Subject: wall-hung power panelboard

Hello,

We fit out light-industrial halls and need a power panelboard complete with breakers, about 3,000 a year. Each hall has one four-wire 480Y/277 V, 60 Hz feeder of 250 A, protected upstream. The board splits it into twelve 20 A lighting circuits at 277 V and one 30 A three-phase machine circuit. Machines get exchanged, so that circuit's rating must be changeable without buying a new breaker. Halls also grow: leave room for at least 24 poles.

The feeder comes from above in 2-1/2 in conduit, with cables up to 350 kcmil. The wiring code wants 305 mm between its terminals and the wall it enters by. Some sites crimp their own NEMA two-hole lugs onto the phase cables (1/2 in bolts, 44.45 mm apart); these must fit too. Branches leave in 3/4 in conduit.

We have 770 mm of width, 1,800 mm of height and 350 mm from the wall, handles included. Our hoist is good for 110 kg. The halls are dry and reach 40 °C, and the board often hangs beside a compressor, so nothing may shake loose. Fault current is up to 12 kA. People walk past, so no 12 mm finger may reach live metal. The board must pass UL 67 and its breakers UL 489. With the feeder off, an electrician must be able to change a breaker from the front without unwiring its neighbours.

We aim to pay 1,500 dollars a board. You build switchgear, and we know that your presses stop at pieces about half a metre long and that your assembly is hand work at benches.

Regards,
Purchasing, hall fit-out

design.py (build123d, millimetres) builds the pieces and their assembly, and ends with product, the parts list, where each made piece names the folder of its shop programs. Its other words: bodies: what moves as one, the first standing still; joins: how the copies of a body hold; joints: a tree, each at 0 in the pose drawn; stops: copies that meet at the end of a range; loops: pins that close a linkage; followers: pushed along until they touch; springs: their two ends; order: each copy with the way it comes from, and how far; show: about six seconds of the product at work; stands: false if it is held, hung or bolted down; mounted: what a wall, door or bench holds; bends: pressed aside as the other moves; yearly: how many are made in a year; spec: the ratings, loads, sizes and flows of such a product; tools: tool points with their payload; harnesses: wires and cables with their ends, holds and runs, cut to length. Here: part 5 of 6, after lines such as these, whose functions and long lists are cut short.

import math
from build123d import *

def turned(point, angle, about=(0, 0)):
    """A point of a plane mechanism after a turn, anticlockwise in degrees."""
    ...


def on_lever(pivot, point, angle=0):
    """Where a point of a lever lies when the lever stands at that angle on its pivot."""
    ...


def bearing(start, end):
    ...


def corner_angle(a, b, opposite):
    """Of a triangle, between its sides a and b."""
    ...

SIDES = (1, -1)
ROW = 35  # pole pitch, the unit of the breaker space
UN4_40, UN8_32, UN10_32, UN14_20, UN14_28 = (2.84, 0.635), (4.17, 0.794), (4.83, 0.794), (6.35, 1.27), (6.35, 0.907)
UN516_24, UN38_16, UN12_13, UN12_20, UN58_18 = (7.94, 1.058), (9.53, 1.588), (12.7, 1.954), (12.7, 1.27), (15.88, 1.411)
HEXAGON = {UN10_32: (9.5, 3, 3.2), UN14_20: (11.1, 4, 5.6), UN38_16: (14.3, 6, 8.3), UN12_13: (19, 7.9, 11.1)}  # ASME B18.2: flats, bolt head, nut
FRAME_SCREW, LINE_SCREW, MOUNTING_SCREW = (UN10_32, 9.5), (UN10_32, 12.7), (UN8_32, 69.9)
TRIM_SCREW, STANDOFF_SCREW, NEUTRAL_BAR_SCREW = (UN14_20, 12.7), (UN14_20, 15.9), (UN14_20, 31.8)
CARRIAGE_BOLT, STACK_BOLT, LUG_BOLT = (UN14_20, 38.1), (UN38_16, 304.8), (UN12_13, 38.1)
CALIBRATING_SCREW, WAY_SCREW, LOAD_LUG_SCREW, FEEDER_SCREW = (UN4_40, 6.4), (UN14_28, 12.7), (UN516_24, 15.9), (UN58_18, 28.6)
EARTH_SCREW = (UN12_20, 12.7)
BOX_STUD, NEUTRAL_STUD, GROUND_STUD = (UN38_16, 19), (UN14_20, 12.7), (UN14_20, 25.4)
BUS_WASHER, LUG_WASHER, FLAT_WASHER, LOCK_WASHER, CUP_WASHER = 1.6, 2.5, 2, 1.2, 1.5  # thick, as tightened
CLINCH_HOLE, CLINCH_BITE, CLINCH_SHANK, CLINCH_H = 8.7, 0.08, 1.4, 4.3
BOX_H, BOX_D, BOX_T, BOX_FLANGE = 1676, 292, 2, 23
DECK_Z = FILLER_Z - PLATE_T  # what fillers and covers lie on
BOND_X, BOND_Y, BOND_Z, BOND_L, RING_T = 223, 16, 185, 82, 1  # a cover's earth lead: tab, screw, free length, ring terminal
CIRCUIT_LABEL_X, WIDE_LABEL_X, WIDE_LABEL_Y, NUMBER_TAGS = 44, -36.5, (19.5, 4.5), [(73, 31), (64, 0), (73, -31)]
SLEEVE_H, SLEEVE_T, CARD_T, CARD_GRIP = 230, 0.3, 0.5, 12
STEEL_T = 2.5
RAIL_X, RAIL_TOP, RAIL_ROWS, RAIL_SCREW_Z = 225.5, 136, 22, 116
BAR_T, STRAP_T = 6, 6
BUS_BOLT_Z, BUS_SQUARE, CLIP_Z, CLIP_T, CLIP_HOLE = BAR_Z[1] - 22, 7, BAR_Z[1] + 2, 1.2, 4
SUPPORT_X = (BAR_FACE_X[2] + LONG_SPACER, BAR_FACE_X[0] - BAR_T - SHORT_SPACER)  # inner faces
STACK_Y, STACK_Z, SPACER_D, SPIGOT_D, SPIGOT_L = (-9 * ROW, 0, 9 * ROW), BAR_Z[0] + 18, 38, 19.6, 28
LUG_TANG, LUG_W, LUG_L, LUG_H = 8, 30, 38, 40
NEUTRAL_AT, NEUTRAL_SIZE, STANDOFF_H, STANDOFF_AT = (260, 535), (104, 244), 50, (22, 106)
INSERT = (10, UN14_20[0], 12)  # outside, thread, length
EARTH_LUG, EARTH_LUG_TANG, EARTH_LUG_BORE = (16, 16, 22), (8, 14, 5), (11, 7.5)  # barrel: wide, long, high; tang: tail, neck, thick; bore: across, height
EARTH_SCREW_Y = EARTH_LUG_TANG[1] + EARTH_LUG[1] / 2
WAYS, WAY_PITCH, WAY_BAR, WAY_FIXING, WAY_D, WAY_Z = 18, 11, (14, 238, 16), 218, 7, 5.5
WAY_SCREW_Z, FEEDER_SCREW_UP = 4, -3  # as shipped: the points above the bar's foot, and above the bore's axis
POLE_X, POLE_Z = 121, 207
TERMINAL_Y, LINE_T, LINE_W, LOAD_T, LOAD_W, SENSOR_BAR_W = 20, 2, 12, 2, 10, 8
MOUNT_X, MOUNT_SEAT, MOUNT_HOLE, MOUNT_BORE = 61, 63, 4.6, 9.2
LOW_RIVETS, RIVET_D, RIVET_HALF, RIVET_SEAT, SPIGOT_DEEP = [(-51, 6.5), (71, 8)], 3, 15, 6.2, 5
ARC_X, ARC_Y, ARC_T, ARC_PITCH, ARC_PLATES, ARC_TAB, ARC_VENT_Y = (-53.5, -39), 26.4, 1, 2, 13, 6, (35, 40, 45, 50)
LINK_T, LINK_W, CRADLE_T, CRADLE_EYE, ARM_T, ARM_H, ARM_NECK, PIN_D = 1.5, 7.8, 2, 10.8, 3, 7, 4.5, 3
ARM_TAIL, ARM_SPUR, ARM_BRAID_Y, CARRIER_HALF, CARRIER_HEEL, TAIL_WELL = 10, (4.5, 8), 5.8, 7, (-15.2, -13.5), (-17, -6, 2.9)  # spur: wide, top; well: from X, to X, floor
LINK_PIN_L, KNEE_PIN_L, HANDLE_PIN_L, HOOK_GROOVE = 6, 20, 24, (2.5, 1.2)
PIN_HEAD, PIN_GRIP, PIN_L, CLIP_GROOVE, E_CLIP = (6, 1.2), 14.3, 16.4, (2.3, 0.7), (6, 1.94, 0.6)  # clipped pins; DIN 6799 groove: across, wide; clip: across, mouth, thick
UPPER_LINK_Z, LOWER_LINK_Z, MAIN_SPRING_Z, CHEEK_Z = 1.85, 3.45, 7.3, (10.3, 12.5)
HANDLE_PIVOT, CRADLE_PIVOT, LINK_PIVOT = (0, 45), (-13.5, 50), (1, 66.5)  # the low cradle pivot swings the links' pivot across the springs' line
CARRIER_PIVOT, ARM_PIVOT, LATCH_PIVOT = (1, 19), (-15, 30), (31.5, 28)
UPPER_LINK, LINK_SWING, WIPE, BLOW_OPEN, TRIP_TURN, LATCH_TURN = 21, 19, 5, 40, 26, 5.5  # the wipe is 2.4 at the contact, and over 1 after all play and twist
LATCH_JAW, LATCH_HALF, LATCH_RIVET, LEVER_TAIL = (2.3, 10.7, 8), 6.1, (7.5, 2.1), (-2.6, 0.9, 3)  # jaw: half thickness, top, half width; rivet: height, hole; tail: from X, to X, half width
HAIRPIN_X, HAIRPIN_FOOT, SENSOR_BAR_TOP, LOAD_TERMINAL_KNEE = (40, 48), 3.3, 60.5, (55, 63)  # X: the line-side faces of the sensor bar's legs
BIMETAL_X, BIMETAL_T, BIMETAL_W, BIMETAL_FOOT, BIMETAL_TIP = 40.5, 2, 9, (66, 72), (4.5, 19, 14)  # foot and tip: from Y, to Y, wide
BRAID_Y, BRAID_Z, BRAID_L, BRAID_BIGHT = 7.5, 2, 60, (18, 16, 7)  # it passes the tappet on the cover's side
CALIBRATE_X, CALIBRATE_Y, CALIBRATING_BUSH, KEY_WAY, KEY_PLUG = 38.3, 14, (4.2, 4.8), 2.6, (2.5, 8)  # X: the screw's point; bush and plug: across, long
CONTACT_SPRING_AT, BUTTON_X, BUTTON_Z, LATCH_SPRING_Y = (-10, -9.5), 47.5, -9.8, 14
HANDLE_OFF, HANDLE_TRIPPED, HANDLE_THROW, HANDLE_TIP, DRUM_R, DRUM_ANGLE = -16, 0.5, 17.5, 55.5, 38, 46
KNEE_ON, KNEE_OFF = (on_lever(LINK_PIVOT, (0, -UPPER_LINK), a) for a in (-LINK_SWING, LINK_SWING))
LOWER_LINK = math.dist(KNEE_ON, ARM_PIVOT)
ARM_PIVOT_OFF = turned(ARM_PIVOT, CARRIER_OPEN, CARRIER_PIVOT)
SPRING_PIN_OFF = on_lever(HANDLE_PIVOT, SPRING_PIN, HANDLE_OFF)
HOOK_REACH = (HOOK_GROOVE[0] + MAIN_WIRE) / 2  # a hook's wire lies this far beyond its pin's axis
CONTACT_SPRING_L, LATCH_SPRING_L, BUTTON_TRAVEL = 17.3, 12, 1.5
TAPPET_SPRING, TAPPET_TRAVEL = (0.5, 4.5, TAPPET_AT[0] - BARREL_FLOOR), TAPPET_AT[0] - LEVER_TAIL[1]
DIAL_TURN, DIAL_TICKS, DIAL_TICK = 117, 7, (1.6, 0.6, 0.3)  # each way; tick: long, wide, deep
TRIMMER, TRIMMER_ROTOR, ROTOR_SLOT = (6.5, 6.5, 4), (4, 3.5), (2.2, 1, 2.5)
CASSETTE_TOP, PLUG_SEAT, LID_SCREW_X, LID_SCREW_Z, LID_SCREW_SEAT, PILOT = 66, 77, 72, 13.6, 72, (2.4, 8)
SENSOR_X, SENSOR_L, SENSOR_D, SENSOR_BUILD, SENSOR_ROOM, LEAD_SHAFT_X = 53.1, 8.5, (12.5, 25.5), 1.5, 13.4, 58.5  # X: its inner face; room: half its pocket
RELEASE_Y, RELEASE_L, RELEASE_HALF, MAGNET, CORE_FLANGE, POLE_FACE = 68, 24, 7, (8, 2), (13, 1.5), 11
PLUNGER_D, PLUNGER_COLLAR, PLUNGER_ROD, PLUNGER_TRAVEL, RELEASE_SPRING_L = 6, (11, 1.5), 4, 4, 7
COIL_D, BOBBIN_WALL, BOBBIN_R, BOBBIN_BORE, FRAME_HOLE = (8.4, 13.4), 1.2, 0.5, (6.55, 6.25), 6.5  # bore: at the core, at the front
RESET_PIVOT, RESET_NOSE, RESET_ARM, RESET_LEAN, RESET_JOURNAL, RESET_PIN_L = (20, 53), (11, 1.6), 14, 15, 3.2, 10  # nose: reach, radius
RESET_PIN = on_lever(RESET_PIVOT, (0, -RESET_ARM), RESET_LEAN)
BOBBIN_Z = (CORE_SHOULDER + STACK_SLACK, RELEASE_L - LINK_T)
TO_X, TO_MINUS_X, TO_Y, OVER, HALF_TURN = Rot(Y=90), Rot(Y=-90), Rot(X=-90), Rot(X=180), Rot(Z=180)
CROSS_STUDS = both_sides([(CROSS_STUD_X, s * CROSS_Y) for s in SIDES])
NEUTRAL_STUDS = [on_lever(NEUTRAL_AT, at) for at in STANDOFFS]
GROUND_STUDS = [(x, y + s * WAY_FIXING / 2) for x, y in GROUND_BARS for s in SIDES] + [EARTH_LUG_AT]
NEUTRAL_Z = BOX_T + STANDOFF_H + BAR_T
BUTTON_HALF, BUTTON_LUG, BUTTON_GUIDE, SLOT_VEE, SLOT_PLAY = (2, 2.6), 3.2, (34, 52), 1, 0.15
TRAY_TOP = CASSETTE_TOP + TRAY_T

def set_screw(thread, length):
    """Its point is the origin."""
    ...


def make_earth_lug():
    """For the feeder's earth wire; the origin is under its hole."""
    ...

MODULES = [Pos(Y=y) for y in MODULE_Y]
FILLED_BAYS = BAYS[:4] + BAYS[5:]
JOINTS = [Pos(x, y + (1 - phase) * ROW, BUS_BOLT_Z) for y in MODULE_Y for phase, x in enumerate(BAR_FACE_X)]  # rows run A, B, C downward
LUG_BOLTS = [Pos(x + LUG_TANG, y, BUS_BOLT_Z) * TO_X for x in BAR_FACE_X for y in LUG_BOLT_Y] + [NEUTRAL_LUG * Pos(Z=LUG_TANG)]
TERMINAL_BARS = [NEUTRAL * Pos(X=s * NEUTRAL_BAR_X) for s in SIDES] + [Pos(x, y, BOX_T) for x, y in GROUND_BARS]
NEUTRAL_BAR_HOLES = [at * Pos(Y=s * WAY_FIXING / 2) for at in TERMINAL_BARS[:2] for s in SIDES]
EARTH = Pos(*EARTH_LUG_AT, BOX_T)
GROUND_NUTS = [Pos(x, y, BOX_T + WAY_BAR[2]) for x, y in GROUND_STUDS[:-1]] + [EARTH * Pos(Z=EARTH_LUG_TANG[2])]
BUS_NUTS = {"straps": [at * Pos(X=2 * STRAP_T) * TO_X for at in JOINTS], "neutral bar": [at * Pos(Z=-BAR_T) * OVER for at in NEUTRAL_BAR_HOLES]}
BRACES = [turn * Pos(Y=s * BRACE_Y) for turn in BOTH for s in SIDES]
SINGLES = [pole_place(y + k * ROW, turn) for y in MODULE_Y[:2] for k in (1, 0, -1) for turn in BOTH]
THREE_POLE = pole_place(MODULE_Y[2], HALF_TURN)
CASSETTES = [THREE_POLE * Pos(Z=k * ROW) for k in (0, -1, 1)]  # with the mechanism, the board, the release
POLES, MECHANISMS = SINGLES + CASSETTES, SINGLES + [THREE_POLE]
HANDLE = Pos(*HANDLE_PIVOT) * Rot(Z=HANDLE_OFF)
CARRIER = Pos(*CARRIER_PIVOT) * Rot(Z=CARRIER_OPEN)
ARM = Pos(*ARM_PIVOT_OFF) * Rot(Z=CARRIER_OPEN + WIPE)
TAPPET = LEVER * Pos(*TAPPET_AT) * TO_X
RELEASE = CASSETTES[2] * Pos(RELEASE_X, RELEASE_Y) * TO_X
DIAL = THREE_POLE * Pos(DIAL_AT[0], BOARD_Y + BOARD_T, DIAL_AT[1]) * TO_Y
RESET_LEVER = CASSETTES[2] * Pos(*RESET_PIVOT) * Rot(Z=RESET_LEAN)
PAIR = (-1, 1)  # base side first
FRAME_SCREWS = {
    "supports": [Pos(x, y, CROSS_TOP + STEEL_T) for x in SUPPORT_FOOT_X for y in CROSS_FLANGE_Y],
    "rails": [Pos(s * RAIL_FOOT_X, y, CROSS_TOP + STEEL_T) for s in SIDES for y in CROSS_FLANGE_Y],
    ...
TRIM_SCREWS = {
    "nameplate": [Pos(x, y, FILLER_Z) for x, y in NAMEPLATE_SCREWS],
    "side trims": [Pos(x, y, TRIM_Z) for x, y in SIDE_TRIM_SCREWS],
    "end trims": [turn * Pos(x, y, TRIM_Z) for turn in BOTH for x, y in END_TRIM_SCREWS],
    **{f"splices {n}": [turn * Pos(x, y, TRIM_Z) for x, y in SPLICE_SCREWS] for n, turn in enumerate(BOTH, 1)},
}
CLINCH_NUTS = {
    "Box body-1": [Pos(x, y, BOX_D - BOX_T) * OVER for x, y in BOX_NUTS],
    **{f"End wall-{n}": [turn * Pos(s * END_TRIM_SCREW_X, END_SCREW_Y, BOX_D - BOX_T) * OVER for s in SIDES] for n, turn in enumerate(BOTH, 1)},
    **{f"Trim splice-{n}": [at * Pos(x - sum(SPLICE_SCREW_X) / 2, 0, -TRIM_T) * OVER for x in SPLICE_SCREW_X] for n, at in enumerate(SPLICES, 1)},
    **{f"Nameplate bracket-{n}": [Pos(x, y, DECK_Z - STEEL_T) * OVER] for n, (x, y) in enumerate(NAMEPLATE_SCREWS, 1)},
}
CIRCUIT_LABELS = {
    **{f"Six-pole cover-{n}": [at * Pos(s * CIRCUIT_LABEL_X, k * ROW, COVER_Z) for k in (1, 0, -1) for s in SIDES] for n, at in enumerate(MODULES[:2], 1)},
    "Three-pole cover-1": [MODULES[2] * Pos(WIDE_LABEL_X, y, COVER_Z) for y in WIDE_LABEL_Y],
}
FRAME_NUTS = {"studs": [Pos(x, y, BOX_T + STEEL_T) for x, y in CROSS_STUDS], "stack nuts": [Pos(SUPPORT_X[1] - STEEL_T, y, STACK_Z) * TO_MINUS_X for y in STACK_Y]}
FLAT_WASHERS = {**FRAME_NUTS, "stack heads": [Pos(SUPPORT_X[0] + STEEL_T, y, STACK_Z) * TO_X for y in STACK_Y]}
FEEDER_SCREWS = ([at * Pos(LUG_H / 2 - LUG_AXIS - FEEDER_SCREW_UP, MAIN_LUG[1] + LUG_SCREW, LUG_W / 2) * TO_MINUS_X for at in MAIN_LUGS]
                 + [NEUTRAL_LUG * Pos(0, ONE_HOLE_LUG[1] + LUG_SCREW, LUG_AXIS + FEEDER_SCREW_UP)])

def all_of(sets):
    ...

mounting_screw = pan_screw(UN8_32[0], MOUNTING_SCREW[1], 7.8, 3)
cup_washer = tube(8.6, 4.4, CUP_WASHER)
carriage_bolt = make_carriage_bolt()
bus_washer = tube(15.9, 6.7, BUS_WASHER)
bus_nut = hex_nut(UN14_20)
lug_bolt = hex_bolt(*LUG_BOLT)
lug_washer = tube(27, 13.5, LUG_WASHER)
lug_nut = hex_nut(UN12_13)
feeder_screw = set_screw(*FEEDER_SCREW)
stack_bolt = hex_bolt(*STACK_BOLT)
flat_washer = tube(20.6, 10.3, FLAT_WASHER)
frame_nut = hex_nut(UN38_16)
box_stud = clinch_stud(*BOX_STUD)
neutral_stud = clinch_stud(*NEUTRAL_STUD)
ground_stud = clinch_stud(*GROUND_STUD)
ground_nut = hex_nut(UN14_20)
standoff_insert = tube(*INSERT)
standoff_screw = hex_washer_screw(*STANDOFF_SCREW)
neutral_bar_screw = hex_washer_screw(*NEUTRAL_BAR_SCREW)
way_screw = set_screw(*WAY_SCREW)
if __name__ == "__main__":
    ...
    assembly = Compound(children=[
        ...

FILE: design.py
        *[at * Pos(POLE_X + MOUNT_X, s * ROW / 2, POLE_Z + MOUNT_SEAT + CUP_WASHER) * mounting_screw for at in FILLED_BAYS for s in SIDES],  # Mounting screw
        *[at * Pos(POLE_X + MOUNT_X, s * ROW / 2, POLE_Z + MOUNT_SEAT) * cup_washer for at in FILLED_BAYS for s in SIDES],  # Cup washer
        *[at * Pos(X=-BAR_T - CLIP_T) * TO_MINUS_X * carriage_bolt for at in JOINTS],  # Carriage bolt
        *[at * bus_washer for at in all_of(BUS_NUTS)],  # Bus washer
        *[at * Pos(Z=BUS_WASHER) * bus_nut for at in all_of(BUS_NUTS)],  # Bus nut
        *[at * Pos(Z=LUG_WASHER) * lug_bolt for at in LUG_BOLTS],  # Lug bolt
        *[at * Pos(Z=z) * lug_washer for at in LUG_BOLTS for z in (0, -LUG_TANG - BAR_T - LUG_WASHER)],  # Lug washer
        *[at * Pos(Z=-LUG_TANG - BAR_T - LUG_WASHER) * OVER * lug_nut for at in LUG_BOLTS],  # Lug nut
        *[at * feeder_screw for at in FEEDER_SCREWS],  # Feeder screw
        *[Pos(SUPPORT_X[0] + STEEL_T + FLAT_WASHER, y, STACK_Z) * TO_X * stack_bolt for y in STACK_Y],  # Stack bolt
        *[at * flat_washer for at in all_of(FLAT_WASHERS)],  # Flat washer
        *[at * Pos(Z=FLAT_WASHER) * frame_nut for at in all_of(FRAME_NUTS)],  # Frame nut
        *[Pos(x, y) * box_stud for x, y in CROSS_STUDS],  # Box stud
        *[Pos(x, y) * neutral_stud for x, y in NEUTRAL_STUDS],  # Neutral stud
        *[Pos(x, y) * ground_stud for x, y in GROUND_STUDS],  # Ground stud
        *[at * ground_nut for at in GROUND_NUTS],  # Ground nut
        EARTH * make_earth_lug(),  # Earth lug-1
        EARTH * Pos(0, EARTH_SCREW_Y, EARTH_LUG_BORE[1] + 2) * set_screw(*EARTH_SCREW),  # Earth lug screw-1
        *[Pos(x, y, BOX_T + z) * standoff_insert for x, y in NEUTRAL_STUDS for z in (0, STANDOFF_H - INSERT[2])],  # Standoff insert
        *[Pos(x, y, NEUTRAL_Z) * standoff_screw for x, y in NEUTRAL_STUDS],  # Standoff screw
        *[at * Pos(Z=WAY_BAR[2]) * neutral_bar_screw for at in NEUTRAL_BAR_HOLES],  # Neutral bar screw
        *[at * Pos(0, (k - (WAYS - 1) / 2) * WAY_PITCH, WAY_SCREW_Z) * way_screw for at in TERMINAL_BARS for k in range(WAYS)],  # Way screw
    ])


# ---------------------------------------------------------------- product

UP, DOWN, RIGHT, LEFT = [0, 0, 1], [0, 0, -1], [1, 0, 0], [-1, 0, 0]
MIDDLE = len(MECHANISMS)  # the three-pole breaker's middle pole; the next two are its outer poles


def spot(place, *point):
    return [round(v, 3) for v in (place * Pos(*point)).position]


def way(place, *vector):
    return [round(v, 4) for v in (place * Pos(*vector)).position - place.position]


def copies(name, count, first=1):
    return [f"{name}-{n}" for n in range(first, first + count)]


def share(name, n, count):
    """The copies that belong to the n-th pole, module or joint, where each has count."""
    return copies(name, count, (n - 1) * count + 1)


def put(names, origin=None, travel=0, **more):
    step = {"put": [names] if isinstance(names, str) else list(names), **more}
    return {**step, "from": origin, "travel": travel} if origin else step


def built(name, steps, origin=None, travel=0, **more):
    """A group that is built aside, then put in."""
    return [{"group": name, "steps": steps}, put(f"@{name}", origin, travel, **more)]


def set_of(name, sets, key):
    keys = list(sets)
    return copies(name, len(sets[key]), 1 + sum(len(sets[k]) for k in keys[:keys.index(key)]))


def drive_in(name, sets, key, travel=20):
    """A set of fasteners, each along its own axis: one step for each way."""
    ways = {}
    for copy, at in zip(set_of(name, sets, key), sets[key]):
        ways.setdefault(tuple(way(at, *UP)), []).append(copy)
    return [put(names, list(origin), travel) for origin, names in ways.items()]


def made(material, finish, *names, **more):
    return {name: {"folder": name.lower().replace(" ", "_").replace("-", "_"), "material": material, "finish": finish, **more} for name in names}


def bought(name, grams, thread=None, span=None, male=True, material="steel", finish="zinc steel"):
    piece = {"bought": name, "material": material, "finish": finish, "grams": grams}
    if thread:
        piece["threads"] = [{"male": male, "d": thread[0], "pitch": thread[1], "from": [0, 0, span[0]], "to": [0, 0, span[1]]}]
    return piece


def bought_screw(name, grams, size, plain=0):
    """Its thread starts that far below the head."""
    return bought(name, grams, size[0], (-plain, -size[1]))


def bought_set_screw(name, grams, size, **more):
    return bought(f"socket set screw {name}", grams, size[0], (size[1], 0), **more)


def bought_stud(name, grams, size):
    return bought(f"self-clinching stud {name}", grams, size[0], (BOX_T, size[1]))


def bought_nut(name, grams, thread, **more):
    return bought(name, grams, thread, (0, HEXAGON[thread][2]), male=False, **more)


GREY, BLACK, GALVANISED, TIN = "#9ba6b1 paint", "#25262a plastic", "galvanised steel DX51D", "tin"
PIECES = {
    **made(GALVANISED, "zinc steel", "Box body", "End wall", "Cross member", "Side rail", "Brace", "Bus support", "Breaker bracket", "Filler bracket", "Nameplate bracket"),
    **made("steel DC01", GREY, "Top trim", "Bottom trim", "Side trim", "Trim splice", "Four-row filler", "Three-row filler", "Two-row filler", "Nameplate strip",
           "Six-pole cover", "Three-pole cover", "Blank plate"),
    **made("polyester film", "white plastic", "Clearance label", "Listing label", "Rating label", "Breaker label", "Plug label"),
    **made("polyester film", "#a3222e plastic", "Danger label"),
    **made("polyester film", "#c3ccd4 plastic", "Circuit label"),
    **made("polyester film", "#3a4350 plastic", "Number tag"),
    **made("polyester film", "#ece4d2 plastic", "Pole tag"),
    **made("PVC", "clear", "Directory sleeve"),
    **made("card", "white card", "Directory card"),
    **made("PBT-GF30 V0", BLACK, "Centre barrier", "Board tray", "Release tray", "Release bobbin", "Trip lever", "Reset lever", "Slot blank", "Bar sleeve"),
    **made("PA6 V0", "black plastic", "Cover support"),
    **made("aluminium 6101-T6", TIN, "Phase bar", "Neutral plate"),
    **made("aluminium 6061-T6", TIN, "Main lug", "Neutral lug", "Terminal bar", "Load lug"),
    **made("BMC", "#d9d6cc plastic", "Short spacer", "Bus spacer", "Long spacer", "Contact carrier"),
    **made("BMC", "#8e2a22 plastic", "Standoff"),
    **made("copper ETP", "black plastic", "Outer strap", "Inner strap", "Centre strap"),  # epoxy between the tinned ends
    **made("steel DC01", "zinc steel", "Antiturn clip", "Frame plate", "Release frame", "Reset link"),
    **made("G10 laminate", "#b5c49a plastic", "Trip paddle"),
    **made("steel DC01", "nickel", "Arc plate", "Arc runner", "Magnet yoke"),
    **made("BMC", BLACK, "Pole base", "Pole cover", "Cassette base", "Cassette cover", "Breaker lid"),
    **made("cold-heading steel C10C", "zinc steel", "Frame pin", "Cradle pin", set=True),
    **made("cold-heading steel C10C", "zinc steel", "Tappet"),
    **made("case-hardening steel 16MnCr5", "steel", "Handle pin", "Knee pin", "Arm pin"),
    **made("BMC", "#c6c6c4 plastic", "Handle"),
    **made("steel C45", "blackened steel", "Cradle", "Upper link", "Lower link", "Latch plate"),
    **made("spring steel", "steel", "Main spring", "Contact spring", "Latch spring", "Tappet spring", "Release spring"),
    **made("copper ETP", "silver", "Line terminal", "Sensor bar"),
    **made("brass C260", "silver", "Load terminal"),
    **made("copper ETP", "copper", "Contact arm"),
    **made("silver contact AgSnO2", "silver", "Moving contact", "Fixed contact"),
    **made("PA6-GF30 V0", "#b0523a plastic", "Arc cheek"),
    **made("bimetal strip steel", "steel", "Bimetal"),
    **made("electrical steel M400-50A", "#7a2f24 plastic", "Slot motor"),
    **made("PC V0", "#9c1c26 plastic", "Trip button", "Test button", "Pickup dial"),
    **made("PC V0", "#b9c3cb plastic", "Rating plug"),
    **made("pultruded GRP", "#c9c39a plastic", "Cross shaft", "Trip shaft", "Key plug"),
    **made("filament-wound GRP", "#c9c39a plastic", "Rivet sleeve"),
    **made("grain-oriented electrical steel", "steel", "Sensor core"),
    **made("copper winding", "copper", "Sensor winding", "Release coil"),
    **made("FR4", "green plastic", "Trip board", "Plug board", "Dial board"),
    **made("free-cutting steel 11SMnPb30", "nickel", "Release core", "Release plunger"),
    **made("stainless spring steel 301", "stainless steel", "Reset spring", flexible=True),
    "Sleeve tape": bought("paper adhesive tape 18 mm", 0.7, material="card", finish="#ecd69c plastic"),
    "Strap tape": bought("insulating tape 105 C, wound 0.7 thick", 0.8, material="PVC", finish="black plastic"),
    "Link pin": {"bought": f"ISO2338 3x{LINK_PIN_L}"},
    "Arm pin clip": {"bought": f"DIN6799 {CLIP_GROOVE[0]}"},
    "Tappet clip": {"bought": f"DIN6799 {CLIP_GROOVE[0]}"},
    "Reset pin": {"bought": f"ISO2338 3x{RESET_PIN_L}"},
    "Release magnet": {"bought": f"MAGNET {MAGNET[0]}x{MAGNET[1]}"},
    "Plug header": bought("pin header 2x2, 2.0 pitch, gold", 0.03, material="PA6-GF30 V0", finish="black plastic"),
    "Header contact": bought("pin header 2x2, 2.0 pitch, gold", 0.02, material="brass", finish="gold"),
    "Plug socket": bought("pin socket 2x2, 2.0 pitch, gold", 0.15, material="PA6-GF30 V0", finish="black plastic"),
    "Trimmer body": bought("trimmer potentiometer 6 mm, 10k, 0.1 W, slotted rotor", 0.25, material="PA6-GF30 V0", finish="blue plastic"),
    "Trimmer rotor": bought("trimmer potentiometer 6 mm, 10k, 0.1 W, slotted rotor", 0.05, material="PA6-GF30 V0", finish="white plastic"),
    "Latch rivet": {"bought": f"RIVET 2x{2 * LATCH_JAW[0]}"},
    "Paddle rivet": {"bought": f"RIVET 2x{2 * LINK_T:g}"},
    "Pole rivet": {"bought": f"RIVET {RIVET_D}x{2 * RIVET_HALF}"},  # the cases' rivets are rolled over at a hollow end; drawn solid
    "Stack rivet": {"bought": f"RIVET {RIVET_D}x{2 * (ROW + RIVET_HALF)}"},
    "Board screw": {"bought": "TAPPING 2.9x8"},
    "Lid screw": {"bought": "TAPPING 2.9x13"},  # with a cutting flute, as BMC needs; drawn plain
    "Barrier screw": {"bought": "TAPPING 4.8x13"},
    "Load lug screw": bought_set_screw("5/16-24 x 5/8", 5, LOAD_LUG_SCREW),
    "Calibrating screw": bought_set_screw("#4-40 x 1/4", 0.3, CALIBRATING_SCREW),
    "Calibrating bush": bought("self-clinching threaded bush #4-40 x 3/16", 0.3, UN4_40, (0, CALIBRATING_BUSH[1]), male=False),
    "Feeder screw": bought_set_screw("5/8-18 x 1-1/8", 13, FEEDER_SCREW, material="aluminium", finish=TIN),
    "Earth lug": {**bought("mechanical lug 14 to 2/0 AWG, one hole 1/4", 14, material="aluminium", finish=TIN),
                  "threads": [{"male": False, "d": UN12_20[0], "pitch": UN12_20[1], **{end: [0, EARTH_SCREW_Y, z] for end, z in (("from", EARTH_LUG[2]), ("to", EARTH_LUG_BORE[1]))}}]},
    "Earth lug screw": bought_set_screw("1/2-20 x 1/2", 4, EARTH_SCREW, material="aluminium", finish=TIN),
    "Way screw": bought_set_screw("1/4-28 x 1/2", 2.5, WAY_SCREW),
    "Frame screw": bought_screw("hex washer head screw #10-32 x 3/8", 2.8, FRAME_SCREW),
    "Trim screw": bought_screw("hex washer head screw 1/4-20 x 1/2", 6, TRIM_SCREW),
    "Line screw": bought_screw("hex washer head screw #10-32 x 1/2", 3.2, LINE_SCREW),
    "Standoff screw": bought_screw("hex washer head screw 1/4-20 x 5/8", 7, STANDOFF_SCREW),
    "Neutral bar screw": bought_screw("hex washer head screw 1/4-20 x 1-1/4", 10, NEUTRAL_BAR_SCREW),
    "Mounting screw": bought_screw("pan head screw #8-32 x 2-3/4", 7, MOUNTING_SCREW, plain=50),
    "Carriage bolt": bought_screw("carriage bolt 1/4-20 x 1-1/2", 12, CARRIAGE_BOLT, plain=8),
    "Lug bolt": bought_screw("hex bolt 1/2-13 x 1-1/2", 52, LUG_BOLT, plain=6),
    "Stack bolt": bought_screw("hex bolt 3/8-16 x 12", 175, STACK_BOLT, plain=273),
    "Clinch nut": bought("self-clinching nut 1/4-20", 2.5, UN14_20, (-CLINCH_SHANK, CLINCH_H), male=False),
    "Bus nut": bought_nut("hex nut 1/4-20", 3.3, UN14_20),
    "Ground nut": bought_nut("serrated hex nut 1/4-20", 3.3, UN14_20),
    "Blank nut": bought_nut("hex weld nut #10-32, unplated", 1.5, UN10_32, finish="steel"),
    "Earth tab": bought("weld tab 6.3 x 0.8, angled", 0.7, finish="nickel"),
    "Lug nut": bought_nut("hex nut 1/2-13", 17, UN12_13),
    "Frame nut": bought_nut("hex nut 3/8-16", 7, UN38_16),
    "Box stud": bought_stud("3/8-16 x 3/4", 10, BOX_STUD),
    "Neutral stud": bought_stud("1/4-20 x 1/2", 3, NEUTRAL_STUD),
    "Ground stud": bought_stud("1/4-20 x 1", 6, GROUND_STUD),
    "Standoff insert": bought("knurled moulding insert 1/4-20 x 12", 5, UN14_20, (0, INSERT[2]), male=False, material="brass", finish="brass"),
    "Rivet washer": bought("small washer ISO 7092 for 3", 0.08),
    "Lock washer": bought("spring lock washer #10", 0.4),
    "Cup washer": bought("cup washer #8", 0.5),
    "Bus washer": bought("conical spring washer 1/4", 2),
    "Lug washer": bought("conical spring washer 1/2", 8),
    "Flat washer": bought("flat washer 3/8", 4),
}

BODIES, JOINS, AXES, STOPS, LOOPS, FOLLOWERS, SPRINGS, HARNESSES = {"frame": ["Box body-1"]}, [], [], [], [], [], [], []


def hinge(place, name, on, pivot, span=None, **more):
    """A hinge across a pole; it has the name of the body that it moves."""
    AXES.append({"name": name, "type": "hinge", "on": on, "moves": name, "at": spot(place, *pivot), "axis": way(place, *UP), **({"range": span} if span else {}), **more})


def stop(joint, at, *between):
    STOPS.append({"joint": joint, "at": at, "between": list(between)})


# The handle works the toggle only through the main springs: when their line has crossed the links' pivot, the knee snaps over, with friction at OVER_CENTRE.
# On a trip the cradle carries that pivot back across the line, so that the toggle collapses at COLLAPSE even if the handle is held ON, and the carrier flies to its stop.
# The springs then draw the handle to the middle, against the cradle's ramp. Pushed past OFF, it takes the cradle down to RELATCH; the carrier stays on its stop all the way.
OVER_CENTRE, COLLAPSE, TRIPPED, RELATCH = (14, -2.5), 23, HANDLE_TRIPPED - HANDLE_OFF, -2.1  # over centre: toward ON, toward OFF
ON, RESET, CLOSED = HANDLE_THROW - HANDLE_OFF, -HANDLE_THROW - HANDLE_OFF, -2 * LINK_SWING

for n, pole in enumerate(MECHANISMS, 1):
    handle, cradle, toggle, knee, carrier, latch, button = (f"{body} {n}" for body in ("handle", "cradle", "toggle", "knee", "carrier", "latch", "button"))
    handle_pins, link_pin = share("Handle pin", n, 2), f"Link pin-{n}"
    uppers, plates, frame_pins = share("Upper link", n, 2), share("Frame plate", n, 2), share("Frame pin", n, 2)
    poles = 3 if n == MIDDLE else 1
    base, face, knob = ("Cassette base-1", "Breaker lid-1", "Test button-1") if n == MIDDLE else (f"Pole base-{n}", f"Pole base-{n}", f"Trip button-{n}")
    BODIES.update({
        handle: [f"Handle-{n}", *handle_pins],
        cradle: [f"Cradle-{n}", f"Cradle pin-{n}"],
        toggle: [*uppers, link_pin, f"Knee pin-{n}"],
        knee: share("Lower link", n, 2),
        carrier: [*(copy for piece in ("Contact carrier", "Arm pin", "Arm pin clip") for copy in copies(piece, poles, n)), *(["Cross shaft-1"] if n == MIDDLE else [])],
        latch: [*(copy for piece in ("Trip lever", "Latch plate", "Latch rivet") for copy in copies(piece, poles, n)), *(["Trip shaft-1", "Trip paddle-1", *copies("Paddle rivet", 2)] if n == MIDDLE else [])],
        button: [knob],
    })
    JOINS += [*([pin, f"Handle-{n}", "glue"] for pin in handle_pins), [f"Cradle pin-{n}", f"Cradle-{n}", "stake"]]
    JOINS += [[pin, link, "press"] for pin in (link_pin, f"Knee pin-{n}") for link in uppers]
    JOINS += [[pin, plate, "stake"] for pin in frame_pins for plate in plates]
    hinge(pole, handle, "frame", HANDLE_PIVOT, [RESET, ON], after={cradle: RELATCH, toggle: 0})
    hinge(pole, cradle, "frame", CRADLE_PIVOT, [RELATCH, TRIP_TURN], after={handle: ON, toggle: CLOSED, button: BUTTON_TRAVEL})
    hinge(pole, toggle, cradle, LINK_PIVOT, [CLOSED, 0], after={handle: ON, cradle: 0})
    hinge(pole, knee, toggle, KNEE_OFF)
    hinge(pole, carrier, "frame", CARRIER_PIVOT)
    hinge(pole, latch, "frame", LATCH_PIVOT, [-LATCH_TURN, 0])
    AXES.append({"name": button, "type": "slide", "on": "frame", "moves": button, "at": spot(pole, BUTTON_X, BUTTON_GUIDE[1], BUTTON_Z), "axis": DOWN, "range": [0, BUTTON_TRAVEL]})
    LOOPS.append({"between": [knee, carrier], "at": spot(pole, *ARM_PIVOT_OFF), "axis": way(pole, *UP)})
    stop(handle, RESET, f"Handle-{n}", face)
    stop(handle, ON, f"Handle-{n}", face)
    stop(toggle, CLOSED, f"Knee pin-{n}", f"Cradle-{n}")
    stop(toggle, 0, f"Contact carrier-{n}", base)
    stop(cradle, TRIP_TURN, f"Cradle-{n}", frame_pins[0])
    stop(button, 0, knob, face if n == MIDDLE else f"Pole cover-{n}")
    stop(button, BUTTON_TRAVEL, knob, base)
    FOLLOWERS += [{"joint": latch, "between": [f"Trip lever-{n}", knob], "toward": 1}]  # bimetal, magnet yoke, release and the resetting cradle turn it too
    pull = bearing(KNEE_OFF, SPRING_PIN_OFF)
    SPRINGS += [{"copy": copy, "from": [toggle, spot(pole, *on_lever(KNEE_OFF, (-HOOK_REACH, 0), pull), s * MAIN_SPRING_Z)],
                 "to": [handle, spot(pole, *on_lever(SPRING_PIN_OFF, (HOOK_REACH, 0), pull), s * MAIN_SPRING_Z)]} for copy, s in zip(share("Main spring", n, 2), PAIR)]
    SPRINGS.append({"copy": f"Latch spring-{n}", "from": ["frame", spot(pole, BUTTON_X, LATCH_SPRING_Y, BUTTON_Z)], "to": [latch, spot(pole, BUTTON_X, LATCH_SPRING_Y + LATCH_SPRING_L, BUTTON_Z)]})

for n, pole in enumerate(POLES, 1):
    arm, carrier = f"arm {n}", f"carrier {min(n, MIDDLE)}"
    BODIES[arm] = [f"Contact arm-{n}", f"Moving contact-{n}"]
    hinge(pole, arm, carrier, ARM_PIVOT_OFF, [-WIPE - BLOW_OPEN, 0])  # beyond the wipe only in a fault
    FOLLOWERS.append({"joint": arm, "between": [f"Moving contact-{n}", f"Fixed contact-{n}"], "toward": 1})
    seat = pole * CARRIER * Pos(*CONTACT_SPRING_AT)
    SPRINGS.append({"copy": f"Contact spring-{n}", "from": [carrier, spot(seat, 0, 0)], "to": [arm, spot(seat, 0, CONTACT_SPRING_L)]})
    JOINS += [[f"Moving contact-{n}", f"Contact arm-{n}", "solder"], *([f"{piece}-{n}", f"Line terminal-{n}", "solder"] for piece in ("Fixed contact", "Arc runner"))]  # silver brazed by induction
    JOINS += [[f"Latch plate-{n}", f"Trip lever-{n}", "press"]]
    JOINS += [[plate, cheek, "press"] for plate in share("Arc plate", n, ARC_PLATES) for cheek in share("Arc cheek", n, 2)]  # for handling; in use the case holds the cheeks on
    load, x, size, amps = (f"Bimetal-{n}", BIMETAL_X, 4, 20) if n < MIDDLE else (f"Sensor bar-{n - MIDDLE + 1}", HAIRPIN_X[0], 6, 30)
    HARNESSES.append({"name": f"Braid {n}", "after": f"@load end {n}",
                      "ends": {"arm": {"on": f"Contact arm-{n}", "by": "weld", "at": spot(pole * ARM, ARM_TAIL, ARM_BRAID_Y), "out": way(pole * ARM, *RIGHT)},
                               "load": {"on": load, "by": "weld", "at": spot(pole, x, BRAID_Y, BRAID_Z), "out": way(pole, *LEFT)}},
                      "runs": [["arm", BRAID_L, spot(pole, *BRAID_BIGHT), "load"]],
                      "wires": [[f"Pole {n}", "arm.1", "load.1", f"{size} mm2 flex PTFE brown", amps]]})  # a bare copper braid in a loose PTFE sleeve
    if n < MIDDLE:
        tappet, head = f"tappet {n}", pole * TAPPET
        BODIES[tappet] = [f"Tappet-{n}", f"Tappet clip-{n}"]
        AXES.append({"name": tappet, "type": "slide", "on": f"latch {n}", "moves": tappet, "at": spot(head, 0, 0, -TAPPET_SPRING[2]), "axis": way(head, *DOWN), "range": [0, TAPPET_TRAVEL]})
        stop(tappet, 0, f"Tappet clip-{n}", f"Trip lever-{n}")
        stop(tappet, TAPPET_TRAVEL, f"Tappet-{n}", f"Trip lever-{n}")
        SPRINGS.append({"copy": f"Tappet spring-{n}", "from": [f"latch {n}", spot(head, 0, 0, -TAPPET_SPRING[2])], "to": [tappet, spot(head, 0, 0)]})
        JOINS += [[f"Bimetal-{n}", f"Load terminal-{n}", "solder"]]  # resistance brazed
        JOINS += [[f"Load terminal-{n}", f"Pole base-{n}", "glue"]]  # bedded in its open channel, so that no pull on the lug shifts the calibration
        JOINS += [[f"Calibrating bush-{n}", f"Bimetal-{n}", "press"], [f"Calibrating screw-{n}", f"Calibrating bush-{n}", "glue"]]  # the screw is locked with varnish once it is set
        JOINS += [[f"Key plug-{n}", f"Pole {half}-{n}", "glue"] for half in ("base", "cover")]

BODIES.update({"release": ["Release plunger-1"], "reset link": [*copies("Reset link", 2), "Reset pin-1"], "reset lever": ["Reset lever-1", "Reset spring-1"]})
hinge(CASSETTES[2], "reset link", f"carrier {MIDDLE}", ARM_PIVOT_OFF)
hinge(CASSETTES[2], "reset lever", "frame", RESET_PIVOT)
LOOPS.append({"between": ["reset link", "reset lever"], "at": spot(CASSETTES[2], *RESET_PIN), "axis": way(THREE_POLE, *UP)})
AXES.append({"name": "release", "type": "slide", "on": "frame", "moves": "release", "at": spot(RELEASE, 0, 0, RELEASE_L), "axis": way(RELEASE, *UP), "range": [0, PLUNGER_TRAVEL],
             "after": {f"handle {MIDDLE}": ON, f"toggle {MIDDLE}": CLOSED, f"cradle {MIDDLE}": 0, f"button {MIDDLE}": BUTTON_TRAVEL}})  # it needs no button, but pushes the paddle aside itself
stop("release", 0, "Release plunger-1", "Release core-1")
stop("release", PLUNGER_TRAVEL, "Release plunger-1", "Release tray-1")
SPRINGS.append({"copy": "Release spring-1", "from": ["frame", spot(RELEASE, 0, 0, RELEASE_L)], "to": ["release", spot(RELEASE, 0, 0, RELEASE_L + RELEASE_SPRING_L)]})

BODIES["dial"] = ["Pickup dial-1", "Trimmer rotor-1"]
hinge(DIAL, "dial", "frame", (0, 0, TRIMMER[2]), [-DIAL_TURN, DIAL_TURN], holds_by=["Trimmer rotor-1", "Trimmer body-1"])  # the friction of the trimmer's wiper
for end in SIDES:
    stop("dial", end * DIAL_TURN, "Pickup dial-1", "Breaker lid-1")


def led(*points):
    return [spot(THREE_POLE, *point) for point in points]


def dab(on, x, z, along, bundle, floor=CASSETTE_TOP):
    """Silicone that holds the leads down."""
    return {"by": "glue", "on": on, "at": spot(THREE_POLE, x, floor + bundle / 2, z), "along": way(THREE_POLE, *along)}


RIM_Z, GUTTER_Z, GALLERY_X, LEAD_X = -22.5, 18.3, 52.3, LEAD_SHAFT_X + 1.6
PHASES = {"A": (3, ROW, "brown"), "B": (1, 0, "orange"), "C": (2, -ROW, "yellow")}  # sensor, its Z, colour
DROPS = {phase: led((LEAD_X - 2.5, CASSETTE_TOP - 1, z), (LEAD_X, 50, z)) for phase, (_, z, _) in PHASES.items()}
HARNESSES.append({
    "name": "Trip unit", "after": "Test button-1",
    "ends": {"board": {"board": "Trip board-1", "ref": "J1", "fitted_in_place": True}, "dial": {"board": "Dial board-1", "ref": "J1"},
             "coil": {"on": "Release coil-1", "by": "lead", "at": spot(RELEASE, 0, COIL_D[1] / 2, sum(BOBBIN_Z) / 2), "out": way(THREE_POLE, 0, 0.6, -0.8)},
             **{phase: {"on": f"Sensor winding-{k}", "by": "solder", "at": spot(THREE_POLE, LEAD_X, TERMINAL_Y + (LOAD_T + SENSOR_D[1]) / 2, z), "out": UP, "row": way(THREE_POLE, *UP),
                        "after": f"@load end {MIDDLE + k - 1}"} for phase, (k, z, _) in PHASES.items()}},
    "holds": {"rim": dab("Board tray-1", 39, RIM_Z, RIGHT, 3.5, TRAY_TOP), "corner": dab("Cassette base-1", GALLERY_X, -8, UP, 3.2),
              "gallery": dab("Cassette cover-1", GALLERY_X, 10, UP, 2.4), "release": dab("Cassette base-3", 22, GUTTER_Z, RIGHT, 2)},
    "runs": [["board", 36, *led((20, 77.5, -26), (29, 73, RIM_Z)), "rim", 25, *led((49, 68.5, -20.5)), "corner", 18.5, "gallery"],
             ["rim", 60, *led((49, 69, -27)), *DROPS["C"], "C"],
             ["corner", 34, *led((49.5, 72, 4)), "dial"],
             ["corner", 46, *DROPS["B"], "B"],
             ["gallery", 66, *led((GALLERY_X + 0.5, 67.5, 26)), *DROPS["A"], "A"],
             ["gallery", 37, *led((45, 67.2, GUTTER_Z)), "release", 42, *led((9, 71, GUTTER_Z), (0, 77, 24)), "coil"]],
    "wires": [*([f"{phase}{lead}", f"board.{2 * n + lead}", f"{phase}.{lead}", f"AWG26 PTFE {colour}", 0.02]
                for n, (phase, (_, _, start)) in enumerate(PHASES.items()) for lead, colour in ((1, start), (2, "white"))),
              ["+12V", "board.7", "coil.1", "AWG26 PTFE red", 0.5], ["COIL", "board.8", "coil.2", "AWG26 PTFE black", 0.5],
              ["PICKUP", "board.9", "dial.1", "AWG26 PTFE blue", 0.001], ["GND", "board.10", "dial.2", "AWG26 PTFE grey", 0.001]],
})

# The covers sit on plastic pins, so each has its own earth lead, which is pulled off its tab from the gutter. All other sheet is earthed by its screws.
COVERS = ("Six-pole cover-1", "Six-pole cover-2", "Three-pole cover-1")
for n, (at, screw) in enumerate(zip(MODULES, set_of("Frame screw", FRAME_SCREWS, "earth leads")), 1):
    HARNESSES.append({"name": f"Earth lead {n}", "after": screw,
                      "ends": {"cover": {"on": f"Earth tab-{n}", "by": "spade 6.3", "at": spot(at, BOND_X, BOND_Y, DECK_Z - 3), "out": DOWN, "row": [0, 1, 0]},
                               "frame": {"on": f"Breaker bracket-{2 * n - 1}", "by": "ring M5", "at": spot(at, RAIL_X + STEEL_T, BOND_Y, BOND_Z), "out": UP, "row": RIGHT}},
                      "runs": [["cover", BOND_L, spot(at, RAIL_X + 16, BOND_Y, (DECK_Z + BOND_Z) / 2), "frame"]],
                      "wires": [["PE", "cover.1", "frame.1", "6 mm2 flex green-yellow"]]})

TAGS = copies("Number tag", len(NUMBER_TAGS)) + copies("Pole tag", len(CASSETTES))
JOINS += [
    *([f"Earth tab-{n}", cover, "weld"] for n, cover in enumerate(COVERS, 1)),  # projection welds
    *([nut, sheet, "press"] for sheet in CLINCH_NUTS for nut in set_of("Clinch nut", CLINCH_NUTS, sheet)),  # nuts and studs are clinched: the sheet flows into their grooves
    *([stud, "Box body-1", "press"] for stud in copies("Box stud", 4) + copies("Neutral stud", 2) + copies("Ground stud", len(GROUND_STUDS))),
    *([nut, "Blank plate-1", "weld"] for nut in copies("Blank nut", 2)),  # projection welds
    *([f"Standoff-{n}", insert, "overmould"] for n in (1, 2) for insert in share("Standoff insert", n, 2)),
    *([f"Cover support-{n}", f"Breaker bracket-{n}", "snap"] for n in range(1, 7)),
    *([cover, support, "snap"] for n, cover in enumerate(COVERS, 1) for support in share("Cover support", n, 2)),
    *([f"{name} label-1", "Nameplate strip-1", "glue"] for name in ("Listing", "Rating", "Danger")),
    *([strip, cover, "glue"] for cover in CIRCUIT_LABELS for strip in set_of("Circuit label", CIRCUIT_LABELS, cover)),
    *([tag, "Three-pole cover-1", "glue"] for tag in TAGS),
    *([copy, "Breaker lid-1", "glue"] for copy in ("Breaker label-1", "Plug label-1")),
    ["Clearance label-1", "Top trim-1", "glue"], ["Directory sleeve-1", "Top trim-1", "glue"], ["Directory card-1", "Top trim-1", "rests"],
    *([tape, "Directory sleeve-1", "glue"] for tape in copies("Sleeve tape", 2)),
    *([f"Strap tape-{n}", f"{name} strap-5", "glue"] for n, name in enumerate(("Inner", "Centre", "Outer"), 1)),
    *([f"Sensor winding-{n}", f"Sensor core-{n}", "glue"] for n in (1, 2, 3)),  # varnish
    # The shafts are pressed in dry, with all three carriers on their stops and all three latch plates on their yokes
    *([f"{shaft}-1", copy, "press"] for shaft, piece in (("Cross shaft", "Contact carrier"), ("Trip shaft", "Trip lever")) for copy in copies(piece, 3, MIDDLE)),
    *([f"Release {a}-1", f"Release {b}-1", "glue"] for a, b in (("coil", "bobbin"), ("magnet", "core"), ("magnet", "frame"))), ["Release bobbin-1", "Release frame-1", "press"],
    *(["Reset pin-1", link, "press"] for link in copies("Reset link", 2)),
    ["Reset lever-1", "Reset spring-1", "overmould"], ["Trimmer body-1", "Dial board-1", "solder"], ["Pickup dial-1", "Trimmer rotor-1", "press"],  # the dial's blade keys it, and the lid keeps it in
    ["Plug socket-1", "Trip board-1", "solder"], *([pin, "Plug board-1", "solder"] for pin in copies("Header contact", 4)),
    ["Plug board-1", "Rating plug-1", "glue"], ["Rating plug-1", "Breaker lid-1", "snap"],
]

def pole_steps(n):
    """A pole is filled from its open side, base first."""
    pole, single, geared = POLES[n - 1], n < MIDDLE, n <= MIDDLE
    out, inward, front, side = (way(pole, *v) for v in (RIGHT, LEFT, (0, 1, 0), UP))
    k = n - MIDDLE + 1
    base, cover = (f"Pole {half}-{n}" if single else f"Cassette {half}-{k}" for half in ("base", "cover"))
    plates, cheeks, uppers, lowers = (share(name, n, 2) for name in ("Frame plate", "Arc cheek", "Upper link", "Lower link"))
    crank = [put(f"Contact carrier-{n}"), put(f"Contact spring-{n}", way(pole * CARRIER, 0, 1, 0), 25),
             *built(f"arm {n}", [put(f"Contact arm-{n}"), put(f"Moving contact-{n}", way(pole * ARM, 0, -1, 0), 10)], way(pole * CARRIER, 0, 1, 0), 20)]
    pinned = [put(f"Arm pin-{n}", side, 25), put(f"Arm pin clip-{n}", inward, 10)]
    if geared:
        crank = [put(f"Cradle-{n}"), put(f"Cradle pin-{n}", side, 20), put(uppers[0], way(pole, *DOWN), 20), put(uppers[1], side, 20), put(f"Link pin-{n}", side, 20),
                 put(f"Knee pin-{n}", side, 25), put(lowers[0], way(pole, *DOWN), 20), put(lowers[1], side, 20),
                 *built(f"crank {n}", crank, way(pole * CARRIER, 0, -1, 0), 30), *pinned,
                 put(f"Handle-{n}", way(pole * HANDLE, 0, 1, 0), 50), put(share("Handle pin", n, 2), side, 30),
                 *(put(copy, path=[way(pole, 19, -8, 0), way(pole, 0, 0, s * 20)]) for copy, s in zip(share("Main spring", n, 2), PAIR))]
    else:
        reset = [put("Reset spring-1"), put("Reset lever-1", way(RESET_LEVER, 0, -1, 0), 10), put("Reset link-1", way(pole, *DOWN), 20), put("Reset link-2", side, 20), put("Reset pin-1", side, 20)]
        crank += [*(built("reset linkage", reset, way(pole * CARRIER, 0, 1, 0), 30) if k == 3 else []), *pinned]
    yoke, motors = put(f"Magnet yoke-{n}", way(pole, 0, -1, 0), 60), share("Slot motor", n, 2)
    latch = [put(f"Trip lever-{n}"), put(f"Latch plate-{n}", front, 15), put(f"Latch rivet-{n}", out, 15)]
    if single:
        load = [put(f"Load terminal-{n}"), yoke, *built(f"bimetal {n}", [put(f"Bimetal-{n}"), put(f"Calibrating bush-{n}", out, 10), put(f"Calibrating screw-{n}", out, 15)], inward, 20)]
        latch += [put(f"Tappet spring-{n}", out, 15), put(f"Tappet-{n}", out, 20), put(f"Tappet clip-{n}", side, 10)]
    else:
        load = [put(f"Sensor bar-{k}"), yoke, *built(f"sensor {k}", [put(f"Sensor core-{k}"), put(f"Sensor winding-{k}", in_place="wound")], out, 35), put(f"Bar sleeve-{k}", out, 35)]
    if geared:  # the mechanism is riveted up between its plates
        crank = [put(plates[0]), put(share("Frame pin", n, 2), side, 40), *built(f"linkage {n}", crank, side, 40),
                 *built(f"trip lever {n}", latch, side, 40, turn={"at": spot(pole, *LATCH_PIVOT), "axis": side, "angle": -LATCH_TURN}), put(plates[1], side, 20)]
        trip = [put(f"Latch spring-{n}", side, 40), *([put(f"Trip button-{n}", side, 40)] if single else [])]
    else:
        paddle = [put("Trip paddle-1", inward, 15), put(copies("Paddle rivet", 2), out, 15)] if k == 3 else []
        trip = [*built(f"trip lever {n}", latch + paddle, side, 40), put(f"Slot blank-{k - 1}", side, 20)]
    return [
        put(base), put(motors[0], side, 30),
        *built(f"line end {n}", [put(f"Line terminal-{n}"), put(f"Fixed contact-{n}", front, 10), put(f"Arc runner-{n}", front, 10)], side, 40),
        {"group": f"arc chute {n}", "steps": [put(cheeks[0]), put(share("Arc plate", n, ARC_PLATES), side, 10), put(cheeks[1], side, 10)]},
        {"group": f"mechanism {n}", "steps": crank},
        put([f"@arc chute {n}", f"@mechanism {n}"], side, 40),  # together, the arm's nose in the plates' notches
        put(motors[1], side, 30), *trip,
        *built(f"load end {n}", [*load, put(f"Load lug-{n}", out, 20), put(f"Load lug screw-{n}", front, 20)], side, 40),
        put(cover, side, 30),
    ]


def breaker_steps():
    steps = []
    for n, pole in enumerate(SINGLES, 1):
        seal = put(f"Key plug-{n}", way(pole, *RIGHT), 15)  # after the shut pole has been calibrated
        steps += built(f"breaker {n}", [*pole_steps(n), put(share("Pole rivet", n, 4), way(pole, *UP), 40), seal], UP, 100)
    out, inward, side = (way(THREE_POLE, *v) for v in (RIGHT, LEFT, UP))
    coil = [put("Release bobbin-1"), put("Release coil-1", in_place="wound"), put("Release core-1", inward, 15)]
    release = [put("Release frame-1"), *built("coil", coil, path=[way(THREE_POLE, -LINK_T, 0, 0), [0, 0, 25]]), put("Release magnet-1", UP, 20),
               put("Release spring-1", out, 15), put("Release plunger-1", out, 35)]
    return steps + built("three-pole breaker", [
        *built("lower cassette", pole_steps(MIDDLE + 1)), *built("middle cassette", pole_steps(MIDDLE), side, 20), *built("upper cassette", pole_steps(MIDDLE + 2), side, 20),
        put(["Cross shaft-1", "Trip shaft-1", *copies("Rivet sleeve", 4)], side, 110),
        put(share("Rivet washer", 1, 4), way(THREE_POLE, *DOWN), 10), put(share("Rivet washer", 2, 4), side, 10), put(copies("Stack rivet", 4), side, 110),
        put(["Board tray-1", "Release tray-1"], UP, 50), *built("trip release", release, UP, 50),
        *built("trip unit", [put("Trip board-1"), put("Plug socket-1", UP, 10)], UP, 30),
        *built("dial unit", [put("Dial board-1"), put(["Trimmer body-1", "Trimmer rotor-1"], UP, 10)], UP, 30), put(copies("Board screw", 4), UP, 30),
        put(["Test button-1", "Pickup dial-1"], UP, 70), put("Breaker lid-1", path=[[0, 0, 4], way(THREE_POLE * HANDLE, 0, 18, 0), [0, 0, 30]]), put(copies("Lid screw", 4), UP, 30),
        *built("rating plug", [put("Plug board-1"), put(["Plug header-1", *copies("Header contact", 4)], DOWN, 10), put("Rating plug-1", UP, 15)], UP, 20),
        put(["Breaker label-1", "Plug label-1"], UP, 20),
    ], UP, 100)


def lug_bolt_steps(numbers, head, tail):
    washers = [share("Lug washer", n, 2) for n in numbers]
    return [put([w[0] for w in washers], head, 30), put([f"Lug bolt-{n}" for n in numbers], head, 60), put([w[1] for w in washers], tail, 30), put([f"Lug nut-{n}" for n in numbers], tail, 30)]


def bus_steps():
    steps = [put("Bus support-2"), put(copies("Short spacer", 3), RIGHT, 20)]
    for n, spacers in enumerate((share("Bus spacer", 1, 3), share("Bus spacer", 2, 3), copies("Long spacer", 3)), 1):
        bar = [put(f"Phase bar-{n}"), put(f"Main lug-{n}", RIGHT, 20), *lug_bolt_steps((2 * n - 1, 2 * n), RIGHT, LEFT), put(f"Feeder screw-{n}", UP, 30)]
        steps += [*built(f"phase {n}", bar, RIGHT, 60), put(spacers, RIGHT, 40)]
    return [*steps, put("Bus support-1", RIGHT, 20), *drive_in("Flat washer", FLAT_WASHERS, "stack heads"), put(copies("Stack bolt", 3), RIGHT, 330),
            *drive_in("Flat washer", FLAT_WASHERS, "stack nuts", 30), *drive_in("Frame nut", FRAME_NUTS, "stack nuts", 30)]


def strap_steps(n):
    """A module's three joints; the inner straps go in before the outer ones. While the nuts are tightened, a comb set on the rails holds the straps by their tapped holes."""
    right, left = 2 * n - 1, 2 * n
    pairs = [(f"Inner strap-{right}", f"Outer strap-{left}"), (f"Centre strap-{left}", f"Centre strap-{right}"), (f"Inner strap-{left}", f"Outer strap-{right}")]
    steps = []
    for joint, (under, over) in enumerate(pairs, 3 * n - 2):
        steps += [put(under, UP, 150), put(over, UP, 150), put(f"Antiturn clip-{joint}", LEFT, 24), put(f"Carriage bolt-{joint}", LEFT, 39),
                  put(f"Bus washer-{joint}", RIGHT, 22), put(f"Bus nut-{joint}", RIGHT, 22)]
    return steps


def sided(name, count):
    """Odd copies come from the right, even ones from the left."""
    return [put(copies(name, count)[::2], RIGHT, 90), put(copies(name, count)[1::2], LEFT, 90)]


def with_nuts(sheet):
    return [put(sheet), *drive_in("Clinch nut", CLINCH_NUTS, sheet, 10)]


def cover_steps(n, cover):
    blank = [*built("blank", [put("Blank plate-1"), put(copies("Blank nut", 2), DOWN, 10)], DOWN, 20), *drive_in("Frame screw", FRAME_SCREWS, "blank"),
             put(TAGS, UP, 20)] if n == 3 else []
    return built(f"cover {n}", [put(cover), put(f"Earth tab-{n}", DOWN, 10), *blank, put(f"Centre barrier-{n}", DOWN, 20), put(share("Barrier screw", n, 2), UP, 20),
                                *drive_in("Circuit label", CIRCUIT_LABELS, cover)], UP, 110)


def end_trim_steps(n, trim):
    splices = [step for splice in share("Trim splice", n, 2) for step in built(f"nuts in {splice}", with_nuts(splice), DOWN, 20)]
    return built(f"end trim {n}", [put(trim), *splices, *drive_in("Trim screw", TRIM_SCREWS, f"splices {n}")], UP, 30)


INTERIOR = [
    put(copies("Cross member", 2)), put(copies("Side rail", 2), UP, 120), *drive_in("Frame screw", FRAME_SCREWS, "rails"),
    *(put(f"Brace-{n}", path=[[0, 0, 8], way(at, -23, 0, 0), [0, 0, 120]]) for n, at in enumerate(BRACES, 1)),
    *drive_in("Frame screw", FRAME_SCREWS, "brace feet"), *drive_in("Frame screw", FRAME_SCREWS, "brace heads"),
    *built("bus", bus_steps(), UP, 130), *drive_in("Frame screw", FRAME_SCREWS, "supports"),
    *(step for n in (1, 2, 3) for step in strap_steps(n)), put(copies("Strap tape", 3), in_place="wound"),
    *sided("Breaker bracket", 6), *drive_in("Frame screw", FRAME_SCREWS, "breaker brackets"),
    put(copies("Cover support", 6)[::2], LEFT, 50), put(copies("Cover support", 6)[1::2], RIGHT, 50),
    *sided("Filler bracket", 4), *built("right nameplate bracket", with_nuts("Nameplate bracket-1"), RIGHT, 90), *built("left nameplate bracket", with_nuts("Nameplate bracket-2"), LEFT, 90),
    *drive_in("Frame screw", FRAME_SCREWS, "filler brackets"),
]
NEUTRAL_STEPS = [put("Neutral plate-1"), put(["Neutral lug-1", *copies("Terminal bar", 2)], UP, 20), *lug_bolt_steps([7], UP, DOWN),
                 put(["Feeder screw-4", *copies("Neutral bar screw", 4), *share("Way screw", 1, 2 * WAYS)], UP, 35),
                 *drive_in("Bus washer", BUS_NUTS, "neutral bar"), *drive_in("Bus nut", BUS_NUTS, "neutral bar")]
ORDER = [
    *with_nuts("Box body-1"), put(copies("Box stud", 4) + copies("Neutral stud", 2) + copies("Ground stud", len(GROUND_STUDS)), DOWN, 30),
    *built("top end wall", with_nuts("End wall-1"), [0, 1, 0], 40), *built("bottom end wall", with_nuts("End wall-2"), [0, -1, 0], 40), *drive_in("Frame screw", FRAME_SCREWS, "end walls"),
    *built("interior", INTERIOR, UP, 320), *drive_in("Flat washer", FLAT_WASHERS, "studs", 30), *drive_in("Frame nut", FRAME_NUTS, "studs", 30),
    *(step for n in (1, 2) for step in built(f"standoff {n}", [put(share("Standoff insert", n, 2)), put(f"Standoff-{n}", UP, 60)], UP, 20)),
    *built("neutral", NEUTRAL_STEPS, UP, 280), put(copies("Standoff screw", 2), UP, 30),
    put([*share("Terminal bar", 2, 2), "Earth lug-1"], UP, 40), put([*copies("Ground nut", len(GROUND_NUTS)), "Earth lug screw-1", *share("Way screw", 2, 2 * WAYS)], UP, 25),
    *breaker_steps(),
    put(copies("Cup washer", 2 * len(FILLED_BAYS)), UP, 40), put(copies("Mounting screw", 2 * len(FILLED_BAYS)), UP, 110),
    put(copies("Lock washer", len(POLES)), UP, 80), put(copies("Line screw", len(POLES)), UP, 90),
    *(step for n, cover in enumerate(COVERS, 1) for step in cover_steps(n, cover)), *drive_in("Frame screw", FRAME_SCREWS, "earth leads"),
    put(["Four-row filler-1", "Three-row filler-1", "Two-row filler-1", "Nameplate strip-1"], UP, 40), *drive_in("Frame screw", FRAME_SCREWS, "fillers"),
    put(["Listing label-1", "Rating label-1", "Danger label-1"], UP, 20), *drive_in("Trim screw", TRIM_SCREWS, "nameplate"),
    *end_trim_steps(1, "Top trim-1"), *end_trim_steps(2, "Bottom trim-1"), *drive_in("Trim screw", TRIM_SCREWS, "end trims"),
    put(copies("Side trim", 2), UP, 30), *drive_in("Trim screw", TRIM_SCREWS, "side trims"),
    put(["Clearance label-1", "Directory sleeve-1"], UP, 20), put(copies("Sleeve tape", 2), UP, 20), put("Directory card-1", [0, 1, 0], SLEEVE_H),
]


def move(breakers, seconds, others=(), **joints):
    return {"move": {**dict(others), **{f"{joint} {n}": value for n in breakers for joint, value in joints.items()}}, "seconds": seconds}


def folded(cradle):
    """The toggle's angle when the cradle stands so and the carrier lies on its open stop."""
    pivot = turned(LINK_PIVOT, cradle, CRADLE_PIVOT)
    return bearing(pivot, ARM_PIVOT_OFF) + corner_angle(UPPER_LINK, math.dist(pivot, ARM_PIVOT_OFF), LOWER_LINK) - bearing(LINK_PIVOT, KNEE_OFF) - cradle


EVERY, TESTED = range(1, MIDDLE + 1), [MIDDLE - 1, MIDDLE]
ON_RAMP = [(10.5, 15.3), (4.5, 6.2), (0, 0)]  # handle and cradle while the one pushes the other down
